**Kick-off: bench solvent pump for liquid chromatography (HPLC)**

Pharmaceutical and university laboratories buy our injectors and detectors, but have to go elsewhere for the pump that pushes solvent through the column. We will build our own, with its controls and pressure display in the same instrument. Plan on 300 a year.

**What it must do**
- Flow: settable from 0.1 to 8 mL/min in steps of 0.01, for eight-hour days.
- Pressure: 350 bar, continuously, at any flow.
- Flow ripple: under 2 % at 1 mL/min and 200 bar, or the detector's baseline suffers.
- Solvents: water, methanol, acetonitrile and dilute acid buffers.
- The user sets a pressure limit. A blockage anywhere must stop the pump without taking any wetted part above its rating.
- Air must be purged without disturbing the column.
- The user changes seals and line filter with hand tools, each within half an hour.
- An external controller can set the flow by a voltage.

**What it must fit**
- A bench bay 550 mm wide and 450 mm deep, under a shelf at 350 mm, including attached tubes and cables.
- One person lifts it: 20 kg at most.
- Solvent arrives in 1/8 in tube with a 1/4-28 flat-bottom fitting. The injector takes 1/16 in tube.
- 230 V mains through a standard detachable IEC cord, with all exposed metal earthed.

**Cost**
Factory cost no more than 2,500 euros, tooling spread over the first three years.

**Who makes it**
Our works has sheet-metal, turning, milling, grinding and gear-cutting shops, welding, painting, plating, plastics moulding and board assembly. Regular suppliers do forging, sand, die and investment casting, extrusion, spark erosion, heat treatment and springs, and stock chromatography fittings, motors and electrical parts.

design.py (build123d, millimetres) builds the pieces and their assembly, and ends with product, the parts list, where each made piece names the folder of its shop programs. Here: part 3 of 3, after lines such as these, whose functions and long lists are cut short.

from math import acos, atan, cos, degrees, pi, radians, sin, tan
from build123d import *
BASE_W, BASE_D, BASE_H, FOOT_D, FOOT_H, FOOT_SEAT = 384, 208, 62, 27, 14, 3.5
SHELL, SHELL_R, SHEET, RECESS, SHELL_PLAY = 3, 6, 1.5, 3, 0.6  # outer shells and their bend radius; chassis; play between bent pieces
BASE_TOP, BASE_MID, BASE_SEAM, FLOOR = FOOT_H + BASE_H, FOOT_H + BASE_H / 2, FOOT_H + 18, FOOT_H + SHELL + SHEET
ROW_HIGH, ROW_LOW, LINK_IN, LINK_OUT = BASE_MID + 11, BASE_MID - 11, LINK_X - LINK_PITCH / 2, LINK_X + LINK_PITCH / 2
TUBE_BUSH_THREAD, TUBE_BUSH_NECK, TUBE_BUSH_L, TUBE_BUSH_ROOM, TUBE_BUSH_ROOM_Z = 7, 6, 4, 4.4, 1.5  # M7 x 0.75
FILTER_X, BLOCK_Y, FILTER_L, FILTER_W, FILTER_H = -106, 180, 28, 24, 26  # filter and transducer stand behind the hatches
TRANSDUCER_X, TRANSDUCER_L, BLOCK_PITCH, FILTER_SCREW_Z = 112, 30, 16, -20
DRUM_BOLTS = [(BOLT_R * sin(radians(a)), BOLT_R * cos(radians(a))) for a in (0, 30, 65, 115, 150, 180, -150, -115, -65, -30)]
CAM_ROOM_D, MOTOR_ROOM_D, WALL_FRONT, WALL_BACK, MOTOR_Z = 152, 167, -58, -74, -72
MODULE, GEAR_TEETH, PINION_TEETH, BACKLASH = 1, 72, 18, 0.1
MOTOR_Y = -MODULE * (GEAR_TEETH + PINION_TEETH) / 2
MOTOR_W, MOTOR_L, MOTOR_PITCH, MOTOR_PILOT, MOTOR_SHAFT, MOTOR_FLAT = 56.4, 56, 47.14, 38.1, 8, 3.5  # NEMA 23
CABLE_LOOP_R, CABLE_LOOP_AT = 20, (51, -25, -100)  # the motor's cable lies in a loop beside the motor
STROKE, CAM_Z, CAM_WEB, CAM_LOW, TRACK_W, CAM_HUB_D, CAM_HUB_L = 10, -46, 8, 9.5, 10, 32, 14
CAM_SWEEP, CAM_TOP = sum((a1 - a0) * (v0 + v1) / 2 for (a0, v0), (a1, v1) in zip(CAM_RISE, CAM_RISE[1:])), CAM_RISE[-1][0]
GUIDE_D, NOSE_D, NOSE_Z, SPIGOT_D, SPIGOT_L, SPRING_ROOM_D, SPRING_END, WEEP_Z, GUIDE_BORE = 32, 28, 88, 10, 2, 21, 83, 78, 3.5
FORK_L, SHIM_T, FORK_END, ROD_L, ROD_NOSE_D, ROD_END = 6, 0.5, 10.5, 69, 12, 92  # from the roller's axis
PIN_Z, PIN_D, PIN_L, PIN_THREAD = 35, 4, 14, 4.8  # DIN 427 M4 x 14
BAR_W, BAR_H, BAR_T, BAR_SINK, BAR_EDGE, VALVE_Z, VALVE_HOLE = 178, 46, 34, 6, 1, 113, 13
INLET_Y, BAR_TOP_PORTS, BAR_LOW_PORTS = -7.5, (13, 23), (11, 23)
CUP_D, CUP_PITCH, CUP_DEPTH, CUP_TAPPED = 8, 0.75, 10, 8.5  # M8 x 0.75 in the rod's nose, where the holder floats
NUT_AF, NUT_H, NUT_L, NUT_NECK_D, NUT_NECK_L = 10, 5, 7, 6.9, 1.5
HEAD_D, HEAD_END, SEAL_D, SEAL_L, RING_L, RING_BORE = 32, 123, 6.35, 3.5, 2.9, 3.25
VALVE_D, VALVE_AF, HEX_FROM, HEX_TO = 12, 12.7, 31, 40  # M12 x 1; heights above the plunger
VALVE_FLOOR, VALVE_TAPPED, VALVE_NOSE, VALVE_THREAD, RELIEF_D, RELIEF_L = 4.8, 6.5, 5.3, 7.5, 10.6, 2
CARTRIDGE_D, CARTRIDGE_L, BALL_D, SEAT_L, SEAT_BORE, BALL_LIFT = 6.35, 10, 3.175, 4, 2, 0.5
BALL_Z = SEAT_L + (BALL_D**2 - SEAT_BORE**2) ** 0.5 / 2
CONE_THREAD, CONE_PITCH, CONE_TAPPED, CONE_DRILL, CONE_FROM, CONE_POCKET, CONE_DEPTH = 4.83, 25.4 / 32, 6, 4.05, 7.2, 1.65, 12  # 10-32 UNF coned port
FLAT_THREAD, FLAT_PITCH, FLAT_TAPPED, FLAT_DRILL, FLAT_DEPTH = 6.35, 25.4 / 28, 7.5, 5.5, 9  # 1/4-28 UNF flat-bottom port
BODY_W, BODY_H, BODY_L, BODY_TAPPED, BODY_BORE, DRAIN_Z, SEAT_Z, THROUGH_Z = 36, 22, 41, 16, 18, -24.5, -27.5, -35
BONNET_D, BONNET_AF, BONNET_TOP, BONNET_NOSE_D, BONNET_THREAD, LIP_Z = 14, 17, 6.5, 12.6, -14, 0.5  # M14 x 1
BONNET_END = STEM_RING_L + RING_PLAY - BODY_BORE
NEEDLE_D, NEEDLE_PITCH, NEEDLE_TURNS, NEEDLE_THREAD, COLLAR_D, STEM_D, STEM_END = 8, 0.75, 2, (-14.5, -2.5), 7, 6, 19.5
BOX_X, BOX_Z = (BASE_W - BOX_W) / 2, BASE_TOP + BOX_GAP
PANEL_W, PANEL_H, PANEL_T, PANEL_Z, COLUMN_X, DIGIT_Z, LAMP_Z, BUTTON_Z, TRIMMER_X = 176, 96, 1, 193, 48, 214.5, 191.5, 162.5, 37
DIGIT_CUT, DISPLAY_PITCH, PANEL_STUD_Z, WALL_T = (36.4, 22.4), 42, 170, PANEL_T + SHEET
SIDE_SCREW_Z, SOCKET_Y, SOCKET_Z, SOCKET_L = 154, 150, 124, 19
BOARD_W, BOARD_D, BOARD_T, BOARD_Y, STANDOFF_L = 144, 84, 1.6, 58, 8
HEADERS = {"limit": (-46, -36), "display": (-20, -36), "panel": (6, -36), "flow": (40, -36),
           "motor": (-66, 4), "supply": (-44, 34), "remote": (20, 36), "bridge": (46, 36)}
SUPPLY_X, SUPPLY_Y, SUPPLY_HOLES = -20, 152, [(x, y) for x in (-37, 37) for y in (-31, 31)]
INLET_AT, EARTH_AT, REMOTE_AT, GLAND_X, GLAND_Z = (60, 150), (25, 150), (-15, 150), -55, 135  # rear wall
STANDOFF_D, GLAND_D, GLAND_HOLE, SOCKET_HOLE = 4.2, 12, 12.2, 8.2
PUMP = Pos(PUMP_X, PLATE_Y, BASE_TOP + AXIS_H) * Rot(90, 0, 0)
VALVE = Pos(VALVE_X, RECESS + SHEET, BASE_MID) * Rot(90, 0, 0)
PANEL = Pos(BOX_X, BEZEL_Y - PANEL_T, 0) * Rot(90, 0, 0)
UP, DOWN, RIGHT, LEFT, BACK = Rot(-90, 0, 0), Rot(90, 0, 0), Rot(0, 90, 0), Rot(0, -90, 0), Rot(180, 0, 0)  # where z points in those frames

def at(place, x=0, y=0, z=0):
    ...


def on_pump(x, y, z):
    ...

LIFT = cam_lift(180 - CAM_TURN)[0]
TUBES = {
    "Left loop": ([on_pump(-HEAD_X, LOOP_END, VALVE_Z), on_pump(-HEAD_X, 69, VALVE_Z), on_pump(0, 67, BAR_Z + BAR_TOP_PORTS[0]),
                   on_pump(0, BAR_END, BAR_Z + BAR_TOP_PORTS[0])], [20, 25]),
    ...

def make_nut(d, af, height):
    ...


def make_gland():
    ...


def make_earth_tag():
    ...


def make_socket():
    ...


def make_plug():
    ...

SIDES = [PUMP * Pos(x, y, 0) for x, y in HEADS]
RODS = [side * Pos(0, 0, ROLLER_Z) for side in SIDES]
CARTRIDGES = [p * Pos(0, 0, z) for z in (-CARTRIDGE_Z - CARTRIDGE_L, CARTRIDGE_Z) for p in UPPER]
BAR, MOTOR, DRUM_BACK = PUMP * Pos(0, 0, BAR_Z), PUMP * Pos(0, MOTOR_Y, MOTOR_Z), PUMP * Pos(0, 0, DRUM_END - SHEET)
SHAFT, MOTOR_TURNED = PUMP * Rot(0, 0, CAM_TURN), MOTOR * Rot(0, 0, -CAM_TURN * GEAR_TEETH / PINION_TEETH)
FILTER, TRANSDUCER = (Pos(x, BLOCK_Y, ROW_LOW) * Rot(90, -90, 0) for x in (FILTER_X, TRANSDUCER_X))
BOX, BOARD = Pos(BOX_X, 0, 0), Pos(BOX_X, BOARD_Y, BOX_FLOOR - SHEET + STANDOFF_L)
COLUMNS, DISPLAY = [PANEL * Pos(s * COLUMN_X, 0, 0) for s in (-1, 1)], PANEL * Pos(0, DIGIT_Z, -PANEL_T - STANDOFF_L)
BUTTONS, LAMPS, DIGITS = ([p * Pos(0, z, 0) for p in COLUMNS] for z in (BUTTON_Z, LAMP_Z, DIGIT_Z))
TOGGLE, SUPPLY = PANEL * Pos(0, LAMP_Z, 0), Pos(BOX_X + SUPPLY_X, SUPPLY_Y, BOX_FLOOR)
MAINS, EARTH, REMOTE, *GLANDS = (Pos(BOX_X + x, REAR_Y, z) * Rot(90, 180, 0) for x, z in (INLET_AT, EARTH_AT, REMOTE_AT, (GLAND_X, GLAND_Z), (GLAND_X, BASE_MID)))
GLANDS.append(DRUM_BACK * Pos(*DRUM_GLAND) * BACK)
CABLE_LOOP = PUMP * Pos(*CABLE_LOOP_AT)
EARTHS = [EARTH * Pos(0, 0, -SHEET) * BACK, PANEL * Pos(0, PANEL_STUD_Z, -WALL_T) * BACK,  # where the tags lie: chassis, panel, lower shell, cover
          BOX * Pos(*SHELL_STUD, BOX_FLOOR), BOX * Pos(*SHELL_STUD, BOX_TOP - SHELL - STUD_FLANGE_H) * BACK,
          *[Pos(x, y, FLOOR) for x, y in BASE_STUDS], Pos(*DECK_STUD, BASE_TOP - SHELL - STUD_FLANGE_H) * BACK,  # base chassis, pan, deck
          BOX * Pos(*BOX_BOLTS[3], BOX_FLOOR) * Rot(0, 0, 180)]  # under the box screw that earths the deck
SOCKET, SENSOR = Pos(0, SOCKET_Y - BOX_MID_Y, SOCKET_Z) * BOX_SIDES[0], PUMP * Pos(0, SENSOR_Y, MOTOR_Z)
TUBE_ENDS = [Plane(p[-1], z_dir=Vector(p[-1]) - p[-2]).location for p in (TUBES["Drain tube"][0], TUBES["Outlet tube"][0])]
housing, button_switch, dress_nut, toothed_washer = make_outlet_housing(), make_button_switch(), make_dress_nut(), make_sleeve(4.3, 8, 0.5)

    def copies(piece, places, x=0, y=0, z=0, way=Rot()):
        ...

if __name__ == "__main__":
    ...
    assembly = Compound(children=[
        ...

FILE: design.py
        *copies(make_earth_tag(), EARTHS),  # Earth tag
        *copies(toothed_washer, EARTHS, z=0.8),  # Toothed washer
        *copies(make_nut(4, 7, 3.2), EARTHS[:7], z=1.3),  # Earth nut
        SOCKET * make_socket(),  # Motor socket-1
        REMOTE * make_socket(),  # Remote socket-1
        *copies(make_nut(8, 11, 2), [SOCKET * Pos(0, 0, -SHELL), REMOTE * Pos(0, 0, -SHEET)], way=BACK),  # Socket nut
        SOCKET * Pos(0, 0, SOCKET_L) * make_plug(),  # Motor plug-1
        *copies(make_gland(), GLANDS),  # Gland
        *copies(make_nut(GLAND_D, 18, 5), GLANDS, z=-SHEET, way=BACK),  # Gland nut
    ])

    def names(piece, *numbers):
        return [f"{piece}-{n}" for n in numbers]

    def every(piece, count):
        return names(piece, *range(1, count + 1))

    def made(name, material, finish, *threads, **more):
        return {name: {"folder": name.lower().replace(" ", "_"), "material": material, "finish": finish, **({"threads": threads} if threads else {}), **more}}

    def unit(sold_as, material, finish, grams, *threads, **more):
        return {"bought": sold_as, "material": material, "finish": finish, "grams": grams, **({"threads": threads} if threads else {}), **more}

    def thread(male, d, pitch, z0, z1, place=Pos()):
        return {"male": male, "d": d, "pitch": pitch, "from": at(place, z=z0), "to": at(place, z=z1)}

    def put(way, travel, *pieces):
        return {"put": [c for p in pieces for c in ([p] if isinstance(p, str) else p)], "from": way, "travel": travel}

    def group(name, first, *steps):
        return {"group": name, "steps": [{"put": [first] if isinstance(first, str) else first}, *steps]}

    def fitted(tube, way, travel, *nuts):
        return [group(tube.lower(), f"{tube}-1", put(tuple(-v for v in way), 20, *nuts)), put(way, travel, f"@{tube.lower()}")]

    def threaded_in(*tubes):
        return [{"put": [f"{tube}-1"], "in_place": "threaded"} for tube in tubes]

    def joint(name, kind, place, axis, on="frame", **more):
        return {"name": name, "type": kind, "on": on, "moves": name, "at": at(place), "axis": axis, **more}

    def cable(d, colour, *stations):
        return {"d": d, "finish": f"{colour} plastic", "through": [["frame", point, way] for point, way in stations]}

    def header(name, x=0):
        return at(BOARD * Pos(*HEADERS[name]), x, 0, BOARD_T)

    def terminal(k):
        return at(SUPPLY, 40, -33 + 9.5 * k, 19.5), BELOW

    def tag(k, way):
        return at(EARTHS[k], 0, 14, 0.8), way

    FRONT, REAR, ABOVE, BELOW, WEST, EAST = (0, -1, 0), (0, 1, 0), (0, 0, 1), (0, 0, -1), (-1, 0, 0), (1, 0, 0)
    STAINLESS, ALLOY, BENT_ALLOY = "stainless steel 316", "aluminium 6061-T6", "aluminium 5052-H32"
    HOUSING_THREAD = thread(True, VALVE_D, 1, VALVE_THREAD, HEX_FROM - RELIEF_L)
    EARTHING = ["Earth tag", "Toothed washer", "Earth nut"]
    CHECKS = ["left inlet ball", "right inlet ball", "left outlet ball", "right outlet ball"]
    STEPPER, CHECK = "hybrid stepper motor, size 23, 2 A, 1.2 N m", "check valve cartridge, 1/8 in ruby ball on sapphire seat, ETFE end washers"
    LAMP, SWITCH = "snap-in indicator lamp 7 mm, red LED 2 V 10 mA", "miniature changeover toggle switch, 3 A 250 V"
    POWER, FLOW = (f"latching push button switch M12, 3 A 250 V, {cap} cap" for cap in ("red", "white"))
    PLUNGER = "HPLC plunger, 1/8 in sapphire set in a stainless holder, 47 long"
    HOSE = unit("PTFE tube 1/8 x 1/16 in", "PTFE", "white plastic", 2, flexible=True)

    product = {
        "name": "Dual-piston HPLC pump",
        "yearly": 300,
        "pieces": {
            **made("Frame", "aluminium A356", "cast aluminium"), **made("Drum", "aluminium A356", "aluminium"),
            **made("Drum cover", BENT_ALLOY, "aluminium"), **made("Vane", BENT_ALLOY, "black anodised aluminium"),
            **made("Cam", "alloy steel 42CrMo4", "blackened steel"), **made("Camshaft", "steel C45", "blackened steel"),
            **made("Gear", "steel C45", "blackened steel"), **made("Pinion", "alloy steel 42CrMo4", "blackened steel"),
            **made("Guide", ALLOY, "aluminium"), **made("Spring", "stainless spring steel 301", "stainless steel"),
            **made("Push rod", "stainless steel 303", "stainless steel", thread(False, CUP_D, CUP_PITCH, ROD_END, ROD_END - CUP_TAPPED)),
            **made("Plunger nut", "stainless steel 303", "stainless steel", thread(True, CUP_D, CUP_PITCH, -NUT_L, -NUT_NECK_L)),
            **made("Backup ring", "PPS-GF40", "beige plastic"), **made("Stem ring", "PPS-GF40", "beige plastic"), **made("Front bar", STAINLESS, "stainless steel"),
            **made("Head", STAINLESS, "stainless steel", *[thread(False, VALVE_D, 1, HEAD_D / 2, VALVE_TAPPED, Pos(0, 0, VALVE_Z) * way) for way in (UP, DOWN)]),
            **made("Inlet housing", STAINLESS, "stainless steel", HOUSING_THREAD), **made("Outlet housing", STAINLESS, "stainless steel", HOUSING_THREAD),
            **made("Filter cap", STAINLESS, "stainless steel", HOUSING_THREAD, folder="outlet_housing"),
            **made("Filter body", STAINLESS, "stainless steel", thread(False, VALVE_D, 1, 0, VALVE_TAPPED - HEAD_D / 2)),
            **made("Valve body", STAINLESS, "stainless steel", thread(False, BONNET_D, 1, 0, -BODY_TAPPED)),
            **made("Bonnet", "phosphor bronze", "nickel", thread(True, BONNET_D, 1, BONNET_THREAD, -RELIEF_L),
                   thread(False, NEEDLE_D, NEEDLE_PITCH, BONNET_END, LIP_Z - 1.25)),
            **made("Needle", "stainless steel 420", "stainless steel", thread(True, NEEDLE_D, NEEDLE_PITCH, *NEEDLE_THREAD)),
            **made("Knob", ALLOY, "black anodised aluminium"), **made("Knob inlay", "PPS-GF40", "#c6c4c2 paint"), **made("Hatch", BENT_ALLOY, "#2b2a29 paint"),
            **{name: entry for tube in TUBES for name, entry in made(tube, STAINLESS, "stainless steel", flexible=True).items()},
            **made("Deck", BENT_ALLOY, "#2b2a29 paint"), **made("Pan", BENT_ALLOY, "#2b2a29 paint"), **made("Base chassis", "steel DC01", "#2b2a29 paint"),
            **made("Handle bar", ALLOY, "aluminium"), **made("Handle post", ALLOY, "aluminium"), **made("Tube bush", "brass C360", "nickel"),
            **made("Cover", BENT_ALLOY, "#c6c4c2 paint"), **made("Cover tab", BENT_ALLOY, "#c6c4c2 paint"), **made("Lower shell", BENT_ALLOY, "#c6c4c2 paint"),
            **made("Box chassis", "steel DC01", "#2b2a29 paint"), **made("Panel", BENT_ALLOY, "#e4e3e4 paint"), **made("Window", "acrylic", "#3a1416 plastic"),
            **made("Trim", "PPS-GF40", "#c6c4c2 paint"), **made("Name strip", "PPS-GF40", "#2b2a29 paint"), **made("Board", "FR4", "black plastic"),
            **{name: {"bought": size} for name, size in {
                "Foot screw": "ISO7045 M5x12", "Foot nut": "CLINCH M5", "Handle screw": "ISO4762 M5x35", "Handle nut": "CLINCH M5",
                "Hatch screw": "ISO7045 M3x6", "Hatch nut": "CLINCH M3", "Valve screw": "ISO7045 M3x8", "Knob set screw": "ISO4026 M4x5", "Block screw": "ISO7045 M4x10",
                "Sole screw": "ISO4762 M6x25", "Sole washer": "ISO7089 M6", "Sole nut": "CLINCH M6", "Dowel": "ISO2338 5x20",
                "Drum cover screw": "ISO7045 M3x8", "Vane screw": "ISO4762 M4x8", "Sensor screw": "ISO4762 M3x10", "Motor screw": "ISO4762 M4x12",
                "Pinion set screw": "ISO4026 M3x4", "Guide screw": "ISO4762 M3x10", "Bar dowel": "ISO2338 5x50", "Roller axle": "ISO2338 6x18",
                "Front bearing inner": "BEARING 6002", "Front bearing outer": "BEARING 6002", "Rear bearing inner": "BEARING 6203",
                "Rear bearing outer": "BEARING 6203", "Roller inner": "BEARING 626", "Roller outer": "BEARING 626", "Flange screw": "ISO10642 M3x8", "Flange nut": "CLINCH M3",
                "Side screw": "ISO4762 M4x10", "Tab nut": "CLINCH M4", "Box screw": "ISO7045 M4x20", "Box nut": "CLINCH M4", "Standoff": "STANDOFF M3x8",
                "Board screw": "ISO7045 M3x6", "Supply screw": "ISO7045 M3x6", "Earth stud": "STUD M4x10", "Earth nut": "ISO4032 M4", "Gland": "GLAND M12"}.items()},
            "Drum screw": {"bought": "ISO4762 M5x16", "finish": "stainless steel"}, "Bar screw": {"bought": "ISO4762 M6x40", "finish": "stainless steel"},
            "Key": unit("round-ended key 5 x 5 x 28", "steel C45", "steel", 5.3),
            "Guide pin": unit("slotted headless screw with shank M4 x 14, DIN 427", "stainless steel 303", "stainless steel", 1.2, thread(True, PIN_D, 0.7, -PIN_THREAD, 0)),
            "Knob screw": unit("slotted round head screw M3 x 6", "stainless steel 304", "stainless steel", 0.7, thread(True, 3, 0.5, -6, 0)),
            "Bush nut": unit("panel nut M7 x 0.75", "brass", "nickel", 0.8, thread(False, TUBE_BUSH_THREAD, 0.75, 0, 2)),
            "Roller shim": unit("shim ring 6 x 10 x 0.5", "spring steel", "steel", 0.2), "Vane washer": unit("large washer M4, 16 x 1.2", "steel", "zinc steel", 1.8),
            "Guide bush": unit("sintered bronze bush 20 x 26 x 15", "sintered bronze", "bronze", 21),
            "Motor": unit(STEPPER, "steel and aluminium", "black paint", 690), "Motor shaft": unit(STEPPER, "stainless steel 303", "steel", 9),
            "Sensor": unit("slotted optical sensor 5 V, 5 mm slot", "PC", "black plastic", 3),
            "Plunger": unit(PLUNGER, "sapphire", "clear", 1.3), "Plunger holder": unit(PLUNGER, STAINLESS, "stainless steel", 2),
            "Plunger seal": unit("spring-loaded PTFE plunger seal 1/8 x 1/4 in, 700 bar", "PTFE", "black plastic", 0.2, flexible=True),
            "Needle seal": unit("spring-loaded PTFE stem seal 1/4 x 3/8 in, 700 bar", "PTFE", "black plastic", 0.3, flexible=True),
            "Cartridge": unit(CHECK, STAINLESS, "stainless steel", 1.5), "Ball": unit(CHECK, "ruby", "red plastic", 0.07),
            "Frit": unit("filter cartridge, 2 micron frit with PEEK end seals, 1/4 in x 10", STAINLESS, "beige plastic", 1),
            "Tube nut": unit("10-32 nut with ferrule for 1/16 in tube", STAINLESS, "stainless steel", 2, thread(True, CONE_THREAD, CONE_PITCH, 1.5 - CONE_TAPPED, 1.5)),
            "Hose nut": unit("1/4-28 nut with ferrule for 1/8 in tube", "acetal (POM)", "black plastic", 1, thread(True, FLAT_THREAD, FLAT_PITCH, 1.5 - FLAT_TAPPED, 2)),
            "End nut": unit("compression nut with ferrule for 1/16 in tube", STAINLESS, "stainless steel", 3),
            "Union": unit("compression union for 1/16 in tube", STAINLESS, "stainless steel", 9), "Left hose": HOSE, "Right hose": HOSE,
            "Transducer": unit("flow-through pressure transducer 700 bar, 5 V bridge", STAINLESS, "stainless steel", 140,
                               *[thread(False, CONE_THREAD, CONE_PITCH, s * TRANSDUCER_L / 2, s * (TRANSDUCER_L / 2 - CONE_TAPPED)) for s in (-1, 1)],
                               *[thread(False, 4, 0.7, 0, -7, Pos(s * BLOCK_PITCH / 2, FLOOR - ROW_LOW, 0) * DOWN) for s in (-1, 1)]),
            "Foot": unit("rubber foot 27 x 14, screw hole M5, 15 kg", "rubber", "#8c8a88 rubber", 8),

            "Gland nut": unit("gland locknut M12 x 1.5", "PA6", "black plastic", 1, thread(False, GLAND_D, 1.5, 0, 5)),
            "Box spacer": unit("round spacer M4 x 7, outside 12", "PA6", "black plastic", 0.8),
            "Digit switch": unit("snap-in push-wheel switch, three BCD digits with diodes, 50 V 0.1 A", "PC", "#242323 plastic", 22),
            "Lamp": unit(LAMP, "PA6", "black plastic", 1), "Lamp lens": unit(LAMP, "PC", "#6a1010 plastic", 0.1),
            "Toggle": unit(SWITCH, "brass", "nickel", 3, thread(True, 6, 0.75, -WALL_T, 6.5)), "Toggle lever": unit(SWITCH, "brass", "chrome", 0.9),
            "Toggle nut": unit("dress nut M6 x 0.75", "brass", "chrome", 1, thread(False, 6, 0.75, 0, 2.5)),
            "Power switch": unit(POWER, "brass", "nickel", 12, thread(True, 12, 0.75, -WALL_T, 4.5)), "Power button": unit(POWER, "PC", "#a03028 plastic", 0.7),
            "Flow switch": unit(FLOW, "brass", "nickel", 12, thread(True, 12, 0.75, -WALL_T, 4.5)), "Flow button": unit(FLOW, "PC", "white plastic", 0.7),
            "Dress nut": unit("knurled dress nut M12 x 0.75", "aluminium", "aluminium", 1, thread(False, 12, 0.75, 0, 4.5)),
            "Trimmer": unit("trimmer potentiometer 10k", "PBT-GF30", "black plastic", 1),
            "Display": unit("LED display module, three digits, 5 V 0.2 W", "FR4", "#6a1010 plastic", 6),
            "Power supply": unit("enclosed power supply 24 V 50 W, 2.2 A, 99 x 82 x 30", "aluminium", "aluminium", 230,
                                 *[thread(False, 3, 0.5, 0, 2, Pos(x, y)) for x, y in SUPPLY_HOLES]),
            "Mains inlet": unit("IEC appliance inlet C14, 10 A, with fuse, snap-in, 1.5 mm panel", "PA6", "black plastic", 17),
            "Weld stud": unit("weld stud M4 x 10", BENT_ALLOY, "aluminium", 0.35, thread(True, 4, 0.7, 2, 10)),
            "Earth tag": unit("ring terminal M4", "copper", "tinned", 0.5), "Toothed washer": unit("toothed lock washer M4", "spring steel", "zinc steel", 0.14),
            "Remote socket": unit("round push-pull panel socket M8, 4 contacts, 50 V 2 A", "brass", "black paint", 12, thread(True, 8, 0.75, -9, 0)),
            "Motor socket": unit("round panel socket M8, 8 contacts, 50 V 2 A", "brass", "black paint", 12, thread(True, 8, 0.75, -9, 0), thread(True, 10, 0.75, SOCKET_L, SOCKET_L + 6)),
            "Socket nut": unit("panel nut M8 x 0.75", "brass", "nickel", 1, thread(False, 8, 0.75, 0, 2)),
            "Motor plug": unit("round cable plug with cable clamp, 8 contacts, 50 V 2 A", "brass", "black paint", 18, thread(False, 10, 0.75, 0, 6)),
        },
        "bodies": {
            "frame": ["Frame-1"],
            "cam": ["Camshaft-1", "Cam-1", "Gear-1", "Key-1", "Front bearing inner-1", "Rear bearing inner-1", "Vane-1", "Vane washer-1", "Vane screw-1"],
            "motor": ["Motor shaft-1", "Pinion-1", "Pinion set screw-1"],
            **{f"{side} rod": [f"{p}-{n}" for p in ("Push rod", "Guide pin", "Roller axle", "Roller inner", "Plunger", "Plunger holder", "Plunger nut")]
               + names("Roller shim", 2 * n - 1, 2 * n) for n, side in enumerate(("left", "right"), 1)},
            "left roller": ["Roller outer-1"], "right roller": ["Roller outer-2"],
            **{ball: [f"Ball-{n}"] for n, ball in enumerate(CHECKS, 1)},
            "drain": ["Needle-1", "Knob-1", "Knob inlay-1", "Knob screw-1", "Knob set screw-1"],
            "units": ["Toggle lever-1"], "power": ["Power button-1"], "flow": ["Flow button-1"],
        },

        "joins": [
            *[[c, host, "press"] for host, pressed in {
                "Base chassis-1": every("Foot nut", 4) + every("Handle nut", 4) + every("Hatch nut", 4) + ["Earth stud-2"], "Deck-1": every("Sole nut", 2) + every("Box nut", 4),
                "Box chassis-1": every("Standoff", 6) + every("Flange nut", 4) + ["Earth stud-1"], "Frame-1": every("Dowel", 2) + every("Bar dowel", 2),
                "Camshaft-1": ["Cam-1", "Front bearing inner-1", "Rear bearing inner-1"]}.items() for c in pressed],
            *[[f"{a}-{n}", f"{b}-{n}", "press"] for n in (1, 2) for a, b in (("Roller axle", "Push rod"), ("Roller inner", "Roller axle"), ("Tab nut", "Cover tab"))],
            *[[f"Guide bush-{n}", f"Guide-{2 - n % 2}", "press"] for n in (1, 2, 3, 4)],
            *[[tab, "Cover-1", "weld"] for tab in every("Cover tab", 2)],  # spot welds
            *[[f"Weld stud-{n}", sheet, "weld"] for n, sheet in enumerate(("Panel-1", "Lower shell-1", "Cover-1", "Pan-1", "Deck-1"), 1)],
            *[[c, "Box chassis-1", "glue"] for c in ("Window-1", "Trim-1", "Trimmer-1")],
            ["Name strip-1", "Trim-1", "glue"], ["Knob inlay-1", "Knob-1", "glue"],
            # Switches and lamps snap through panel and chassis together and catch behind the chassis; listed with each
            *[[c, wall, "snap"] for c in every("Digit switch", 2) + every("Lamp", 2) for wall in ("Panel-1", "Box chassis-1")], ["Mains inlet-1", "Box chassis-1", "snap"],
            *[[f"{tube}-1", fitting, "crimp"] for tube, ends in {  # each nut swages its ferrule onto the tube
                "Left loop": names("Tube nut", 1, 3), "Right loop": names("Tube nut", 2, 4), "Pump line": names("Tube nut", 5, 6),
                "Drain tube": ["Tube nut-7", "End nut-1"], "Valve line": ["Tube nut-8", "Union-1"], "Filter feed": ["Union-1", "Tube nut-9"],
                "Filter return": ["Tube nut-10", "Union-2"], "Transducer feed": ["Union-2", "Tube nut-11"], "Outlet tube": ["Tube nut-12", "End nut-2"],
                "Left hose": names("Hose nut", 1, 3), "Right hose": names("Hose nut", 2, 4)}.items() for fitting in ends],
        ],
        "joints": [
            joint("motor", "hinge", MOTOR, FRONT), joint("cam", "hinge", PUMP, FRONT),
            # The rods' range is that of the pins in their slots; the cam uses STROKE of it
            *[joint(f"{side} rod", "slide", rod, FRONT, range=[-LIFT - 0.5, STROKE - LIFT + 0.5]) for side, rod in zip(("left", "right"), RODS)],
            *[joint(f"{side} roller", "hinge", rod, EAST, f"{side} rod") for side, rod in zip(("left", "right"), RODS)],
            *[joint(ball, "slide", seat * Pos(0, 0, BALL_Z), ABOVE, range=[0, BALL_LIFT], holds_by="load") for ball, seat in zip(CHECKS, CARTRIDGES)],
            joint("drain", "screw", VALVE, FRONT, pitch=NEEDLE_PITCH, range=[0, 360 * NEEDLE_TURNS]),
            joint("units", "hinge", TOGGLE * Pos(0, 0, 4.4), ABOVE, range=[0, 25]),
            joint("power", "slide", BUTTONS[0], REAR, range=[0, 2.5]), joint("flow", "slide", BUTTONS[1], REAR, range=[0, 2.5]),
        ],
        "stops": [{"joint": "drain", "at": 0, "between": ["Needle-1", "Valve body-1"]},
                  {"joint": "drain", "at": 360 * NEEDLE_TURNS, "between": ["Needle-1", "Bonnet-1"]}],
        "couples": [{"follows": "cam", "drive": "motor", "ratio": -PINION_TEETH / GEAR_TEETH, "between": ["Gear-1", "Pinion-1"]}],
        "followers": [{"joint": f"{side} rod", "between": [f"Roller outer-{n}", "Cam-1"], "toward": -1} for n, side in enumerate(("left", "right"), 1)],
        "springs": [{"copy": f"Spring-{n + 1}", "from": [f"{side} rod", at(RODS[n], z=ROD_L)], "to": ["frame", at(SIDES[n], z=SPRING_END)]}
                    for n, side in enumerate(("left", "right"))],
        "cables": [
            cable(2, "brown", (at(MAINS, -7, 3, -32), FRONT), ((BOX_X + 60, 60, 150), FRONT), (at(BUTTONS[0], 4, 0, -WALL_T - 26), FRONT)),
            cable(2, "brown", (at(BUTTONS[0], -4, 0, -WALL_T - 26), REAR), ((BOX_X - 10, 90, 150), REAR), terminal(0)),
            cable(2, "blue", (at(MAINS, 7, 3, -32), FRONT), terminal(1)),
            cable(2, "green", (at(MAINS, 0, 7, -32), FRONT), tag(0, REAR)), cable(2, "green", tag(0, FRONT), terminal(2)),
            cable(2, "green", tag(0, FRONT), tag(2, BELOW)), cable(2, "green", tag(2, ABOVE), ((BOX_X + 30, 70, 150), FRONT), tag(1, FRONT)),
            cable(2, "green", tag(1, REAR), ((BOX_X + 20, 150, 190), ABOVE), tag(3, ABOVE)),  # with slack to lift the cover off
            cable(2, "green", tag(0, FRONT), tag(7, BELOW)), cable(2, "green", tag(4, ABOVE), tag(5, BELOW)),
            cable(2, "green", tag(4, ABOVE), ((130, 80, BASE_MID), FRONT), tag(6, ABOVE)),  # with slack to lift the deck
            *[cable(2, colour, (header("supply", x), ABOVE), ((BOX_X - 10, 125 + x, 135), REAR), terminal(k)) for colour, x, k in (("red", 0, 4), ("black", 4, 3))],
            *[cable(4, "grey", (header(name), ABOVE), (at(place, z=-30), FRONT)) for name, place in zip(("limit", "flow"), DIGITS)],
            cable(3, "grey", (header("display"), ABOVE), (at(DISPLAY, z=-BOARD_T), FRONT)),
            *[cable(1, "grey", (header("panel", 2.54 * k - 10), ABOVE), (at(place, x, 0, z), FRONT)) for k, (place, x, z) in enumerate(
                (place, s * x, z) for place, x, z in ((LAMPS[0], 1.25, -19), (TOGGLE * Pos(2.35, 0), 2.35, -WALL_T - 14), (PANEL * Pos(TRIMMER_X, LAMP_Z), 3, -WALL_T - 6),
                                                      (LAMPS[1], 1.25, -19), (BUTTONS[1], 4, -WALL_T - 26)) for s in (-1, 1))],
            cable(5, "grey", (header("motor"), ABOVE), ((BOX_X - 66, 115, SOCKET_Z + 6), REAR), (at(SOCKET, z=-9), WEST)),
            cable(4, "grey", (header("remote"), ABOVE), (at(REMOTE, z=-9), REAR)),
            cable(4, "grey", (at(TRANSDUCER, FILTER_W / 2 + 10), FRONT), ((TRANSDUCER_X - 25, 146, BASE_MID + 3), WEST), (at(GLANDS[1], z=-8), REAR),
                  (at(GLANDS[1], z=22), REAR), ((BOX_X + GLAND_X, BASE_D + 55, BOX_Z + 7), ABOVE), (at(GLANDS[0], z=22), FRONT), (at(GLANDS[0], z=-8), FRONT),
                  ((BOX_X, 125, GLAND_Z + 8), FRONT), (header("bridge"), BELOW)),
            cable(6, "black", (at(SOCKET, z=SOCKET_L + 25), WEST), ((-72, 185, 110), REAR), ((-62, 262, 140), ABOVE),
                  (at(GLANDS[2], z=22), FRONT), (at(GLANDS[2], z=-8), FRONT),
                  *[(at(CABLE_LOOP, 0, y * CABLE_LOOP_R, z * CABLE_LOOP_R), way) for y, z, way in ((-1, 0, FRONT), (0, 1, ABOVE), (1, 0, REAR), (0, -1, BELOW))],
                  (on_pump(MOTOR_W / 2 + 3, MOTOR_Y, MOTOR_Z + 8 - MOTOR_L), WEST)),
            cable(3, "grey", (on_pump(MOTOR_W / 2 + 3, MOTOR_Y, MOTOR_Z + 8 - MOTOR_L), EAST), (on_pump(36, 0, -105), ABOVE), (at(SENSOR, z=-14), FRONT)),
        ],
        # Set screws, guide pins, plunger nuts and the vane's screw go in with thread locker, which is not listed as a join
        "order": [
            {"put": ["Pan-1"]}, put(ABOVE, 30, "Weld stud-4"),
            group("base chassis", "Base chassis-1", put(BELOW, 15, "Earth stud-2"), put(ABOVE, 10, every("Foot nut", 4)), put(EAST, 10, names("Handle nut", 1, 2)), put(WEST, 10, names("Handle nut", 3, 4)),
                  put(FRONT, 15, every("Tube bush", 7)), put(REAR, 10, every("Bush nut", 7)), put(FRONT, 10, every("Hatch nut", 4)),
                  put(REAR, 15, "Gland-2"), put(FRONT, 15, "Gland nut-2")),
            put(ABOVE, 80, "@base chassis"), put(BELOW, 20, every("Foot", 4)), put(BELOW, 30, every("Foot screw", 4)),
            *[put(ABOVE, 70, f"{piece}-{n}") for n in (5, 6) for piece in EARTHING],
            group("bonnet", "Bonnet-1", put(REAR, 45, "Needle-1")),
            group("valve", "Valve body-1", put(FRONT, 30, "Needle seal-1"), put(FRONT, 30, "Stem ring-1"), put(FRONT, 45, "@bonnet")),
            put(REAR, 30, "@valve"), put(FRONT, 15, every("Valve screw", 2)),
            group("knob", "Knob-1", put(FRONT, 10, "Knob inlay-1")), put(FRONT, 20, "@knob"), put(FRONT, 15, "Knob screw-1"), put(ABOVE, 40, "Knob set screw-1"),
            group("filter cap", "Filter cap-1", put(EAST, 15, "Frit-1")), group("filter", "Filter body-1", put(WEST, 20, "@filter cap")),
            put(ABOVE, 70, "@filter"), put(ABOVE, 70, "Transducer-1"), put(BELOW, 30, every("Block screw", 4)),
            # Nuts and ferrules are started loose in their ports. Each capillary is fed, ready bent, from inside through its hollow bush,
            # and sprung home through its nut, which is then tightened
            put(WEST, 15, names("Tube nut", 6, 7, 9, 12)), put(EAST, 15, names("Tube nut", 8, 10, 11)),
            *threaded_in("Valve line", "Filter return"), put(EAST, 20, every("Union", 2)),
            *threaded_in("Filter feed", "Transducer feed", "Drain tube", "Outlet tube", "Pump line"), put(FRONT, 20, "Tube nut-5"),
            put(REAR, 15, every("Hatch", 2)), put(REAR, 15, every("Hatch screw", 4)),
            *[put(tuple(end.z_axis.direction), 20, f"End nut-{n}") for n, end in enumerate(TUBE_ENDS, 1)],
            group("deck", "Deck-1", put(BELOW, 10, every("Sole nut", 2), every("Box nut", 4)),
                  *[put(BELOW, 60, copy) for copy in ("Weld stud-5", *[f"{piece}-7" for piece in EARTHING])]), put(ABOVE, 220, "@deck"),
            *[put(way, 45, names(piece, *numbers)) for way, posts, bar in ((WEST, (1, 2), (1,)), (EAST, (3, 4), (2,)))
              for piece, numbers in (("Handle post", posts), ("Handle bar", bar), ("Handle screw", posts))],
            group("panel", "Panel-1", put(REAR, 15, "Weld stud-1")),
            group("box chassis", "Box chassis-1", put(BELOW, 15, names("Standoff", 1, 2, 3, 4)), put(FRONT, 15, names("Standoff", 5, 6)),
                  put(EAST, 10, names("Flange nut", 1, 2)), put(WEST, 10, names("Flange nut", 3, 4)), put(REAR, 15, "Earth stud-1"), put(FRONT, 15, "@panel"), put(FRONT, 10, "Trim-1"), put(FRONT, 10, "Window-1", "Name strip-1"),
                  *[put(REAR, 15, f"{piece}-2") for piece in EARTHING],
                  {"put": ["Toggle-1", "Toggle lever-1"], "path": [[0, 9.5, 0], [1.7, 0, 0], [0, 15, 0]]},
                  {"put": ["Toggle nut-1"], "path": [[0, -7, 0], [-1.7, 0, 0], [0, -15, 0]]},
                  put(REAR, 20, "Power switch-1", "Power button-1"), put(REAR, 20, "Flow switch-1", "Flow button-1"),
                  put(FRONT, 25, every("Dress nut", 2)), put(FRONT, 40, every("Digit switch", 2)),
                  *[put(FRONT, 30, f"Lamp-{n}", f"Lamp lens-{n}") for n in (1, 2)], put(REAR, 40, "Trimmer-1"), put(REAR, 40, "Display-1"), put(REAR, 15, names("Board screw", 5, 6)),
                  put(ABOVE, 170, "Board-1"), put(ABOVE, 15, names("Board screw", 1, 2, 3, 4))),
            group("box", "Lower shell-1", put(ABOVE, 110, "Weld stud-2"), put(ABOVE, 110, "@box chassis"),
                  put(WEST, 15, names("Flange screw", 1, 2)), put(EAST, 15, names("Flange screw", 3, 4)),
                  *[put(ABOVE, 170, f"{piece}-3") for piece in EARTHING], put(ABOVE, 170, "Power supply-1"), put(BELOW, 15, every("Supply screw", 4)),
                  put(REAR, 40, "Mains inlet-1", "Remote socket-1", "Gland-1"), put(WEST, 15, "Motor socket-1"), put(EAST, 15, "Socket nut-1"),
                  put(FRONT, 15, "Socket nut-2", "Gland nut-1"), *[put(FRONT, 15, f"{piece}-1") for piece in EARTHING]),
            put(ABOVE, 20, every("Box spacer", 4)), put(ABOVE, 150, "@box"), put(ABOVE, 170, "Earth tag-8"), put(ABOVE, 170, "Toothed washer-8"), put(ABOVE, 170, every("Box screw", 4)),
            group("cover", "Cover-1", put(EAST, 20, "Cover tab-1"), put(WEST, 20, "Cover tab-2"), put(EAST, 10, "Tab nut-1"), put(WEST, 10, "Tab nut-2"),
                  *[put(BELOW, 110, copy) for copy in ("Weld stud-3", *[f"{piece}-4" for piece in EARTHING])]),
            put(ABOVE, 110, "@cover"), put(WEST, 20, "Side screw-1", "Motor plug-1"), put(EAST, 20, "Side screw-2"),
            group("camshaft", "Camshaft-1", put(tuple(SHAFT.x_axis.direction), 10, "Key-1"), put(FRONT, 60, "Gear-1"), put(FRONT, 50, "Cam-1"),
                  put(REAR, 30, "Rear bearing inner-1", "Rear bearing outer-1"), put(FRONT, 20, "Front bearing inner-1", "Front bearing outer-1")),
            group("motor", ["Motor-1", "Motor shaft-1"], put(FRONT, 25, "Pinion-1"), put(tuple(MOTOR_TURNED.y_axis.direction), 10, "Pinion set screw-1")),
            # The roller's axle is pressed with the fork's far cheek on the anvil; that cheek backs the inner ring through its shim
            *[step for n in (1, 2) for step in (
                group(f"rod {n}", f"Push rod-{n}", put(REAR, 25, f"Roller inner-{n}", f"Roller outer-{n}"), put(REAR, 25, names("Roller shim", 2 * n - 1, 2 * n)),
                      put(EAST, 25, f"Roller axle-{n}"), put(FRONT, 20, f"Plunger-{n}", f"Plunger holder-{n}"), put(FRONT, 50, f"Plunger nut-{n}")),
                group(f"guide {n}", f"Guide-{n}", put(REAR, 60, f"Guide bush-{n}"), put(REAR, 25, f"Guide bush-{n + 2}"), put(REAR, 100, f"Spring-{n}"),
                      put(REAR, 130, f"@rod {n}"), put(BELOW, 30, f"Guide pin-{n}")),
                group(f"head {n}", f"Head-{n}", put(REAR, 15, f"Plunger seal-{n}"), put(REAR, 15, f"Backup ring-{n}")))],
            group("drum cover", "Drum cover-1", put(REAR, 15, "Gland-3"), put(FRONT, 15, "Gland nut-3")),
            group("pump", "Frame-1", put(REAR, 20, every("Dowel", 2)), put(FRONT, 25, every("Bar dowel", 2)), put(REAR, 30, "@camshaft"), put(REAR, 80, "Drum-1"),
                  put(FRONT, 110, every("Drum screw", len(DRUM_BOLTS))), put(REAR, 100, "@motor"), put(REAR, 80, every("Motor screw", 4)),
                  put(REAR, 70, "Vane-1"), put(REAR, 70, "Vane washer-1"), put(REAR, 70, "Vane screw-1"),
                  {"put": ["Sensor-1"], "path": [[0, 0, 5.3], [0, 70, 0]]}, put(REAR, 80, every("Sensor screw", 2)),
                  put(REAR, 15, "@drum cover"), put(REAR, 15, every("Drum cover screw", 4)),
                  *[put(FRONT, 130, f"@guide {n}") for n in (1, 2)], put(FRONT, 70, every("Guide screw", 4))),
            put(ABOVE, 200, "@pump"), put(ABOVE, 20, every("Sole washer", 2)), put(ABOVE, 30, every("Sole screw", 2)),
            # The valve housings turn the heads to their angle and keep them in the bar, which then slides onto its dowels
            *[group(f"inlet {n}", f"Inlet housing-{n}", put(ABOVE, 15, f"Cartridge-{n}", f"Ball-{n}")) for n in (1, 2)],
            group("liquid end", "Front bar-1", *[step for n in (1, 2) for step in (
                put(REAR, 40, f"@head {n}"), put(BELOW, 30, f"@inlet {n}"), put(ABOVE, 35, f"Cartridge-{n + 2}", f"Ball-{n + 2}"), put(ABOVE, 30, f"Outlet housing-{n}"))]),
            put(FRONT, 45, "@liquid end"), put(FRONT, 50, every("Bar screw", 4)),
            *fitted("Left loop", ABOVE, 25, names("Tube nut", 1, 3)), *fitted("Right loop", ABOVE, 60, names("Tube nut", 2, 4)),
            *fitted("Left hose", BELOW, 25, names("Hose nut", 1, 3)), *fitted("Right hose", BELOW, 45, names("Hose nut", 2, 4)),
        ],
        "show": [{"move": {"power": 2.5}, "seconds": 0.4}, {"light": True, "seconds": 0.3}, {"move": {"drain": 540}, "seconds": 0.9},
                 {"move": {"flow": 2.5}, "seconds": 0.3}, {"move": {"motor": 1440}, "seconds": 1.4, "steady": True}, {"move": {"drain": 0}, "seconds": 0.9},
                 {"move": {"motor": 2880, "units": 25}, "seconds": 1.4, "steady": True}, {"move": {"flow": 0}, "seconds": 0.4}],
        "spec": {
            "size": [None, None, 304], "grams": 18000, "volts": 230, "watts": 50,
            "loads": [*[{"on": plunger, "newtons": 330, "way": REAR} for plunger in every("Plunger", 2)], {"joint": "drain", "newton_metres": 2},
                      {"on": "Handle bar-1", "newtons": 180, "way": ABOVE}, *[{"in": c, "bar": 414} for c in ("Head-1", "Valve body-1", "Filter body-1")]],
            # Driven at 1.3 A the motor gives 520 N mm; 414 bar takes 390 while one plunger delivers and the other compresses
            "work": [{"drive": "motor", "by": "motor", "out": "left rod", "travel": STROKE * 360 * PINION_TEETH / GEAR_TEETH / CAM_SWEEP, "newtons": 330, "rated": 520}],
            "flows": [{"of": "solvent", "bar": 414, "in": at(BAR, 0, INLET_Y, BAR_T - FLAT_DEPTH - 1), "out": at(TUBE_ENDS[1], z=-12), "bore": 0.5,
                       "open": dict.fromkeys(CHECKS, BALL_LIFT), "shut": dict.fromkeys(CHECKS, 0)},
                      {"of": "solvent", "bar": 414, "in": at(VALVE, -1.5, 0, THROUGH_Z), "out": at(TUBE_ENDS[0], z=-12), "bore": 0.5,
                       "open": {"drain": 360 * NEEDLE_TURNS}, "shut": {"drain": 0}}],
        },
    }
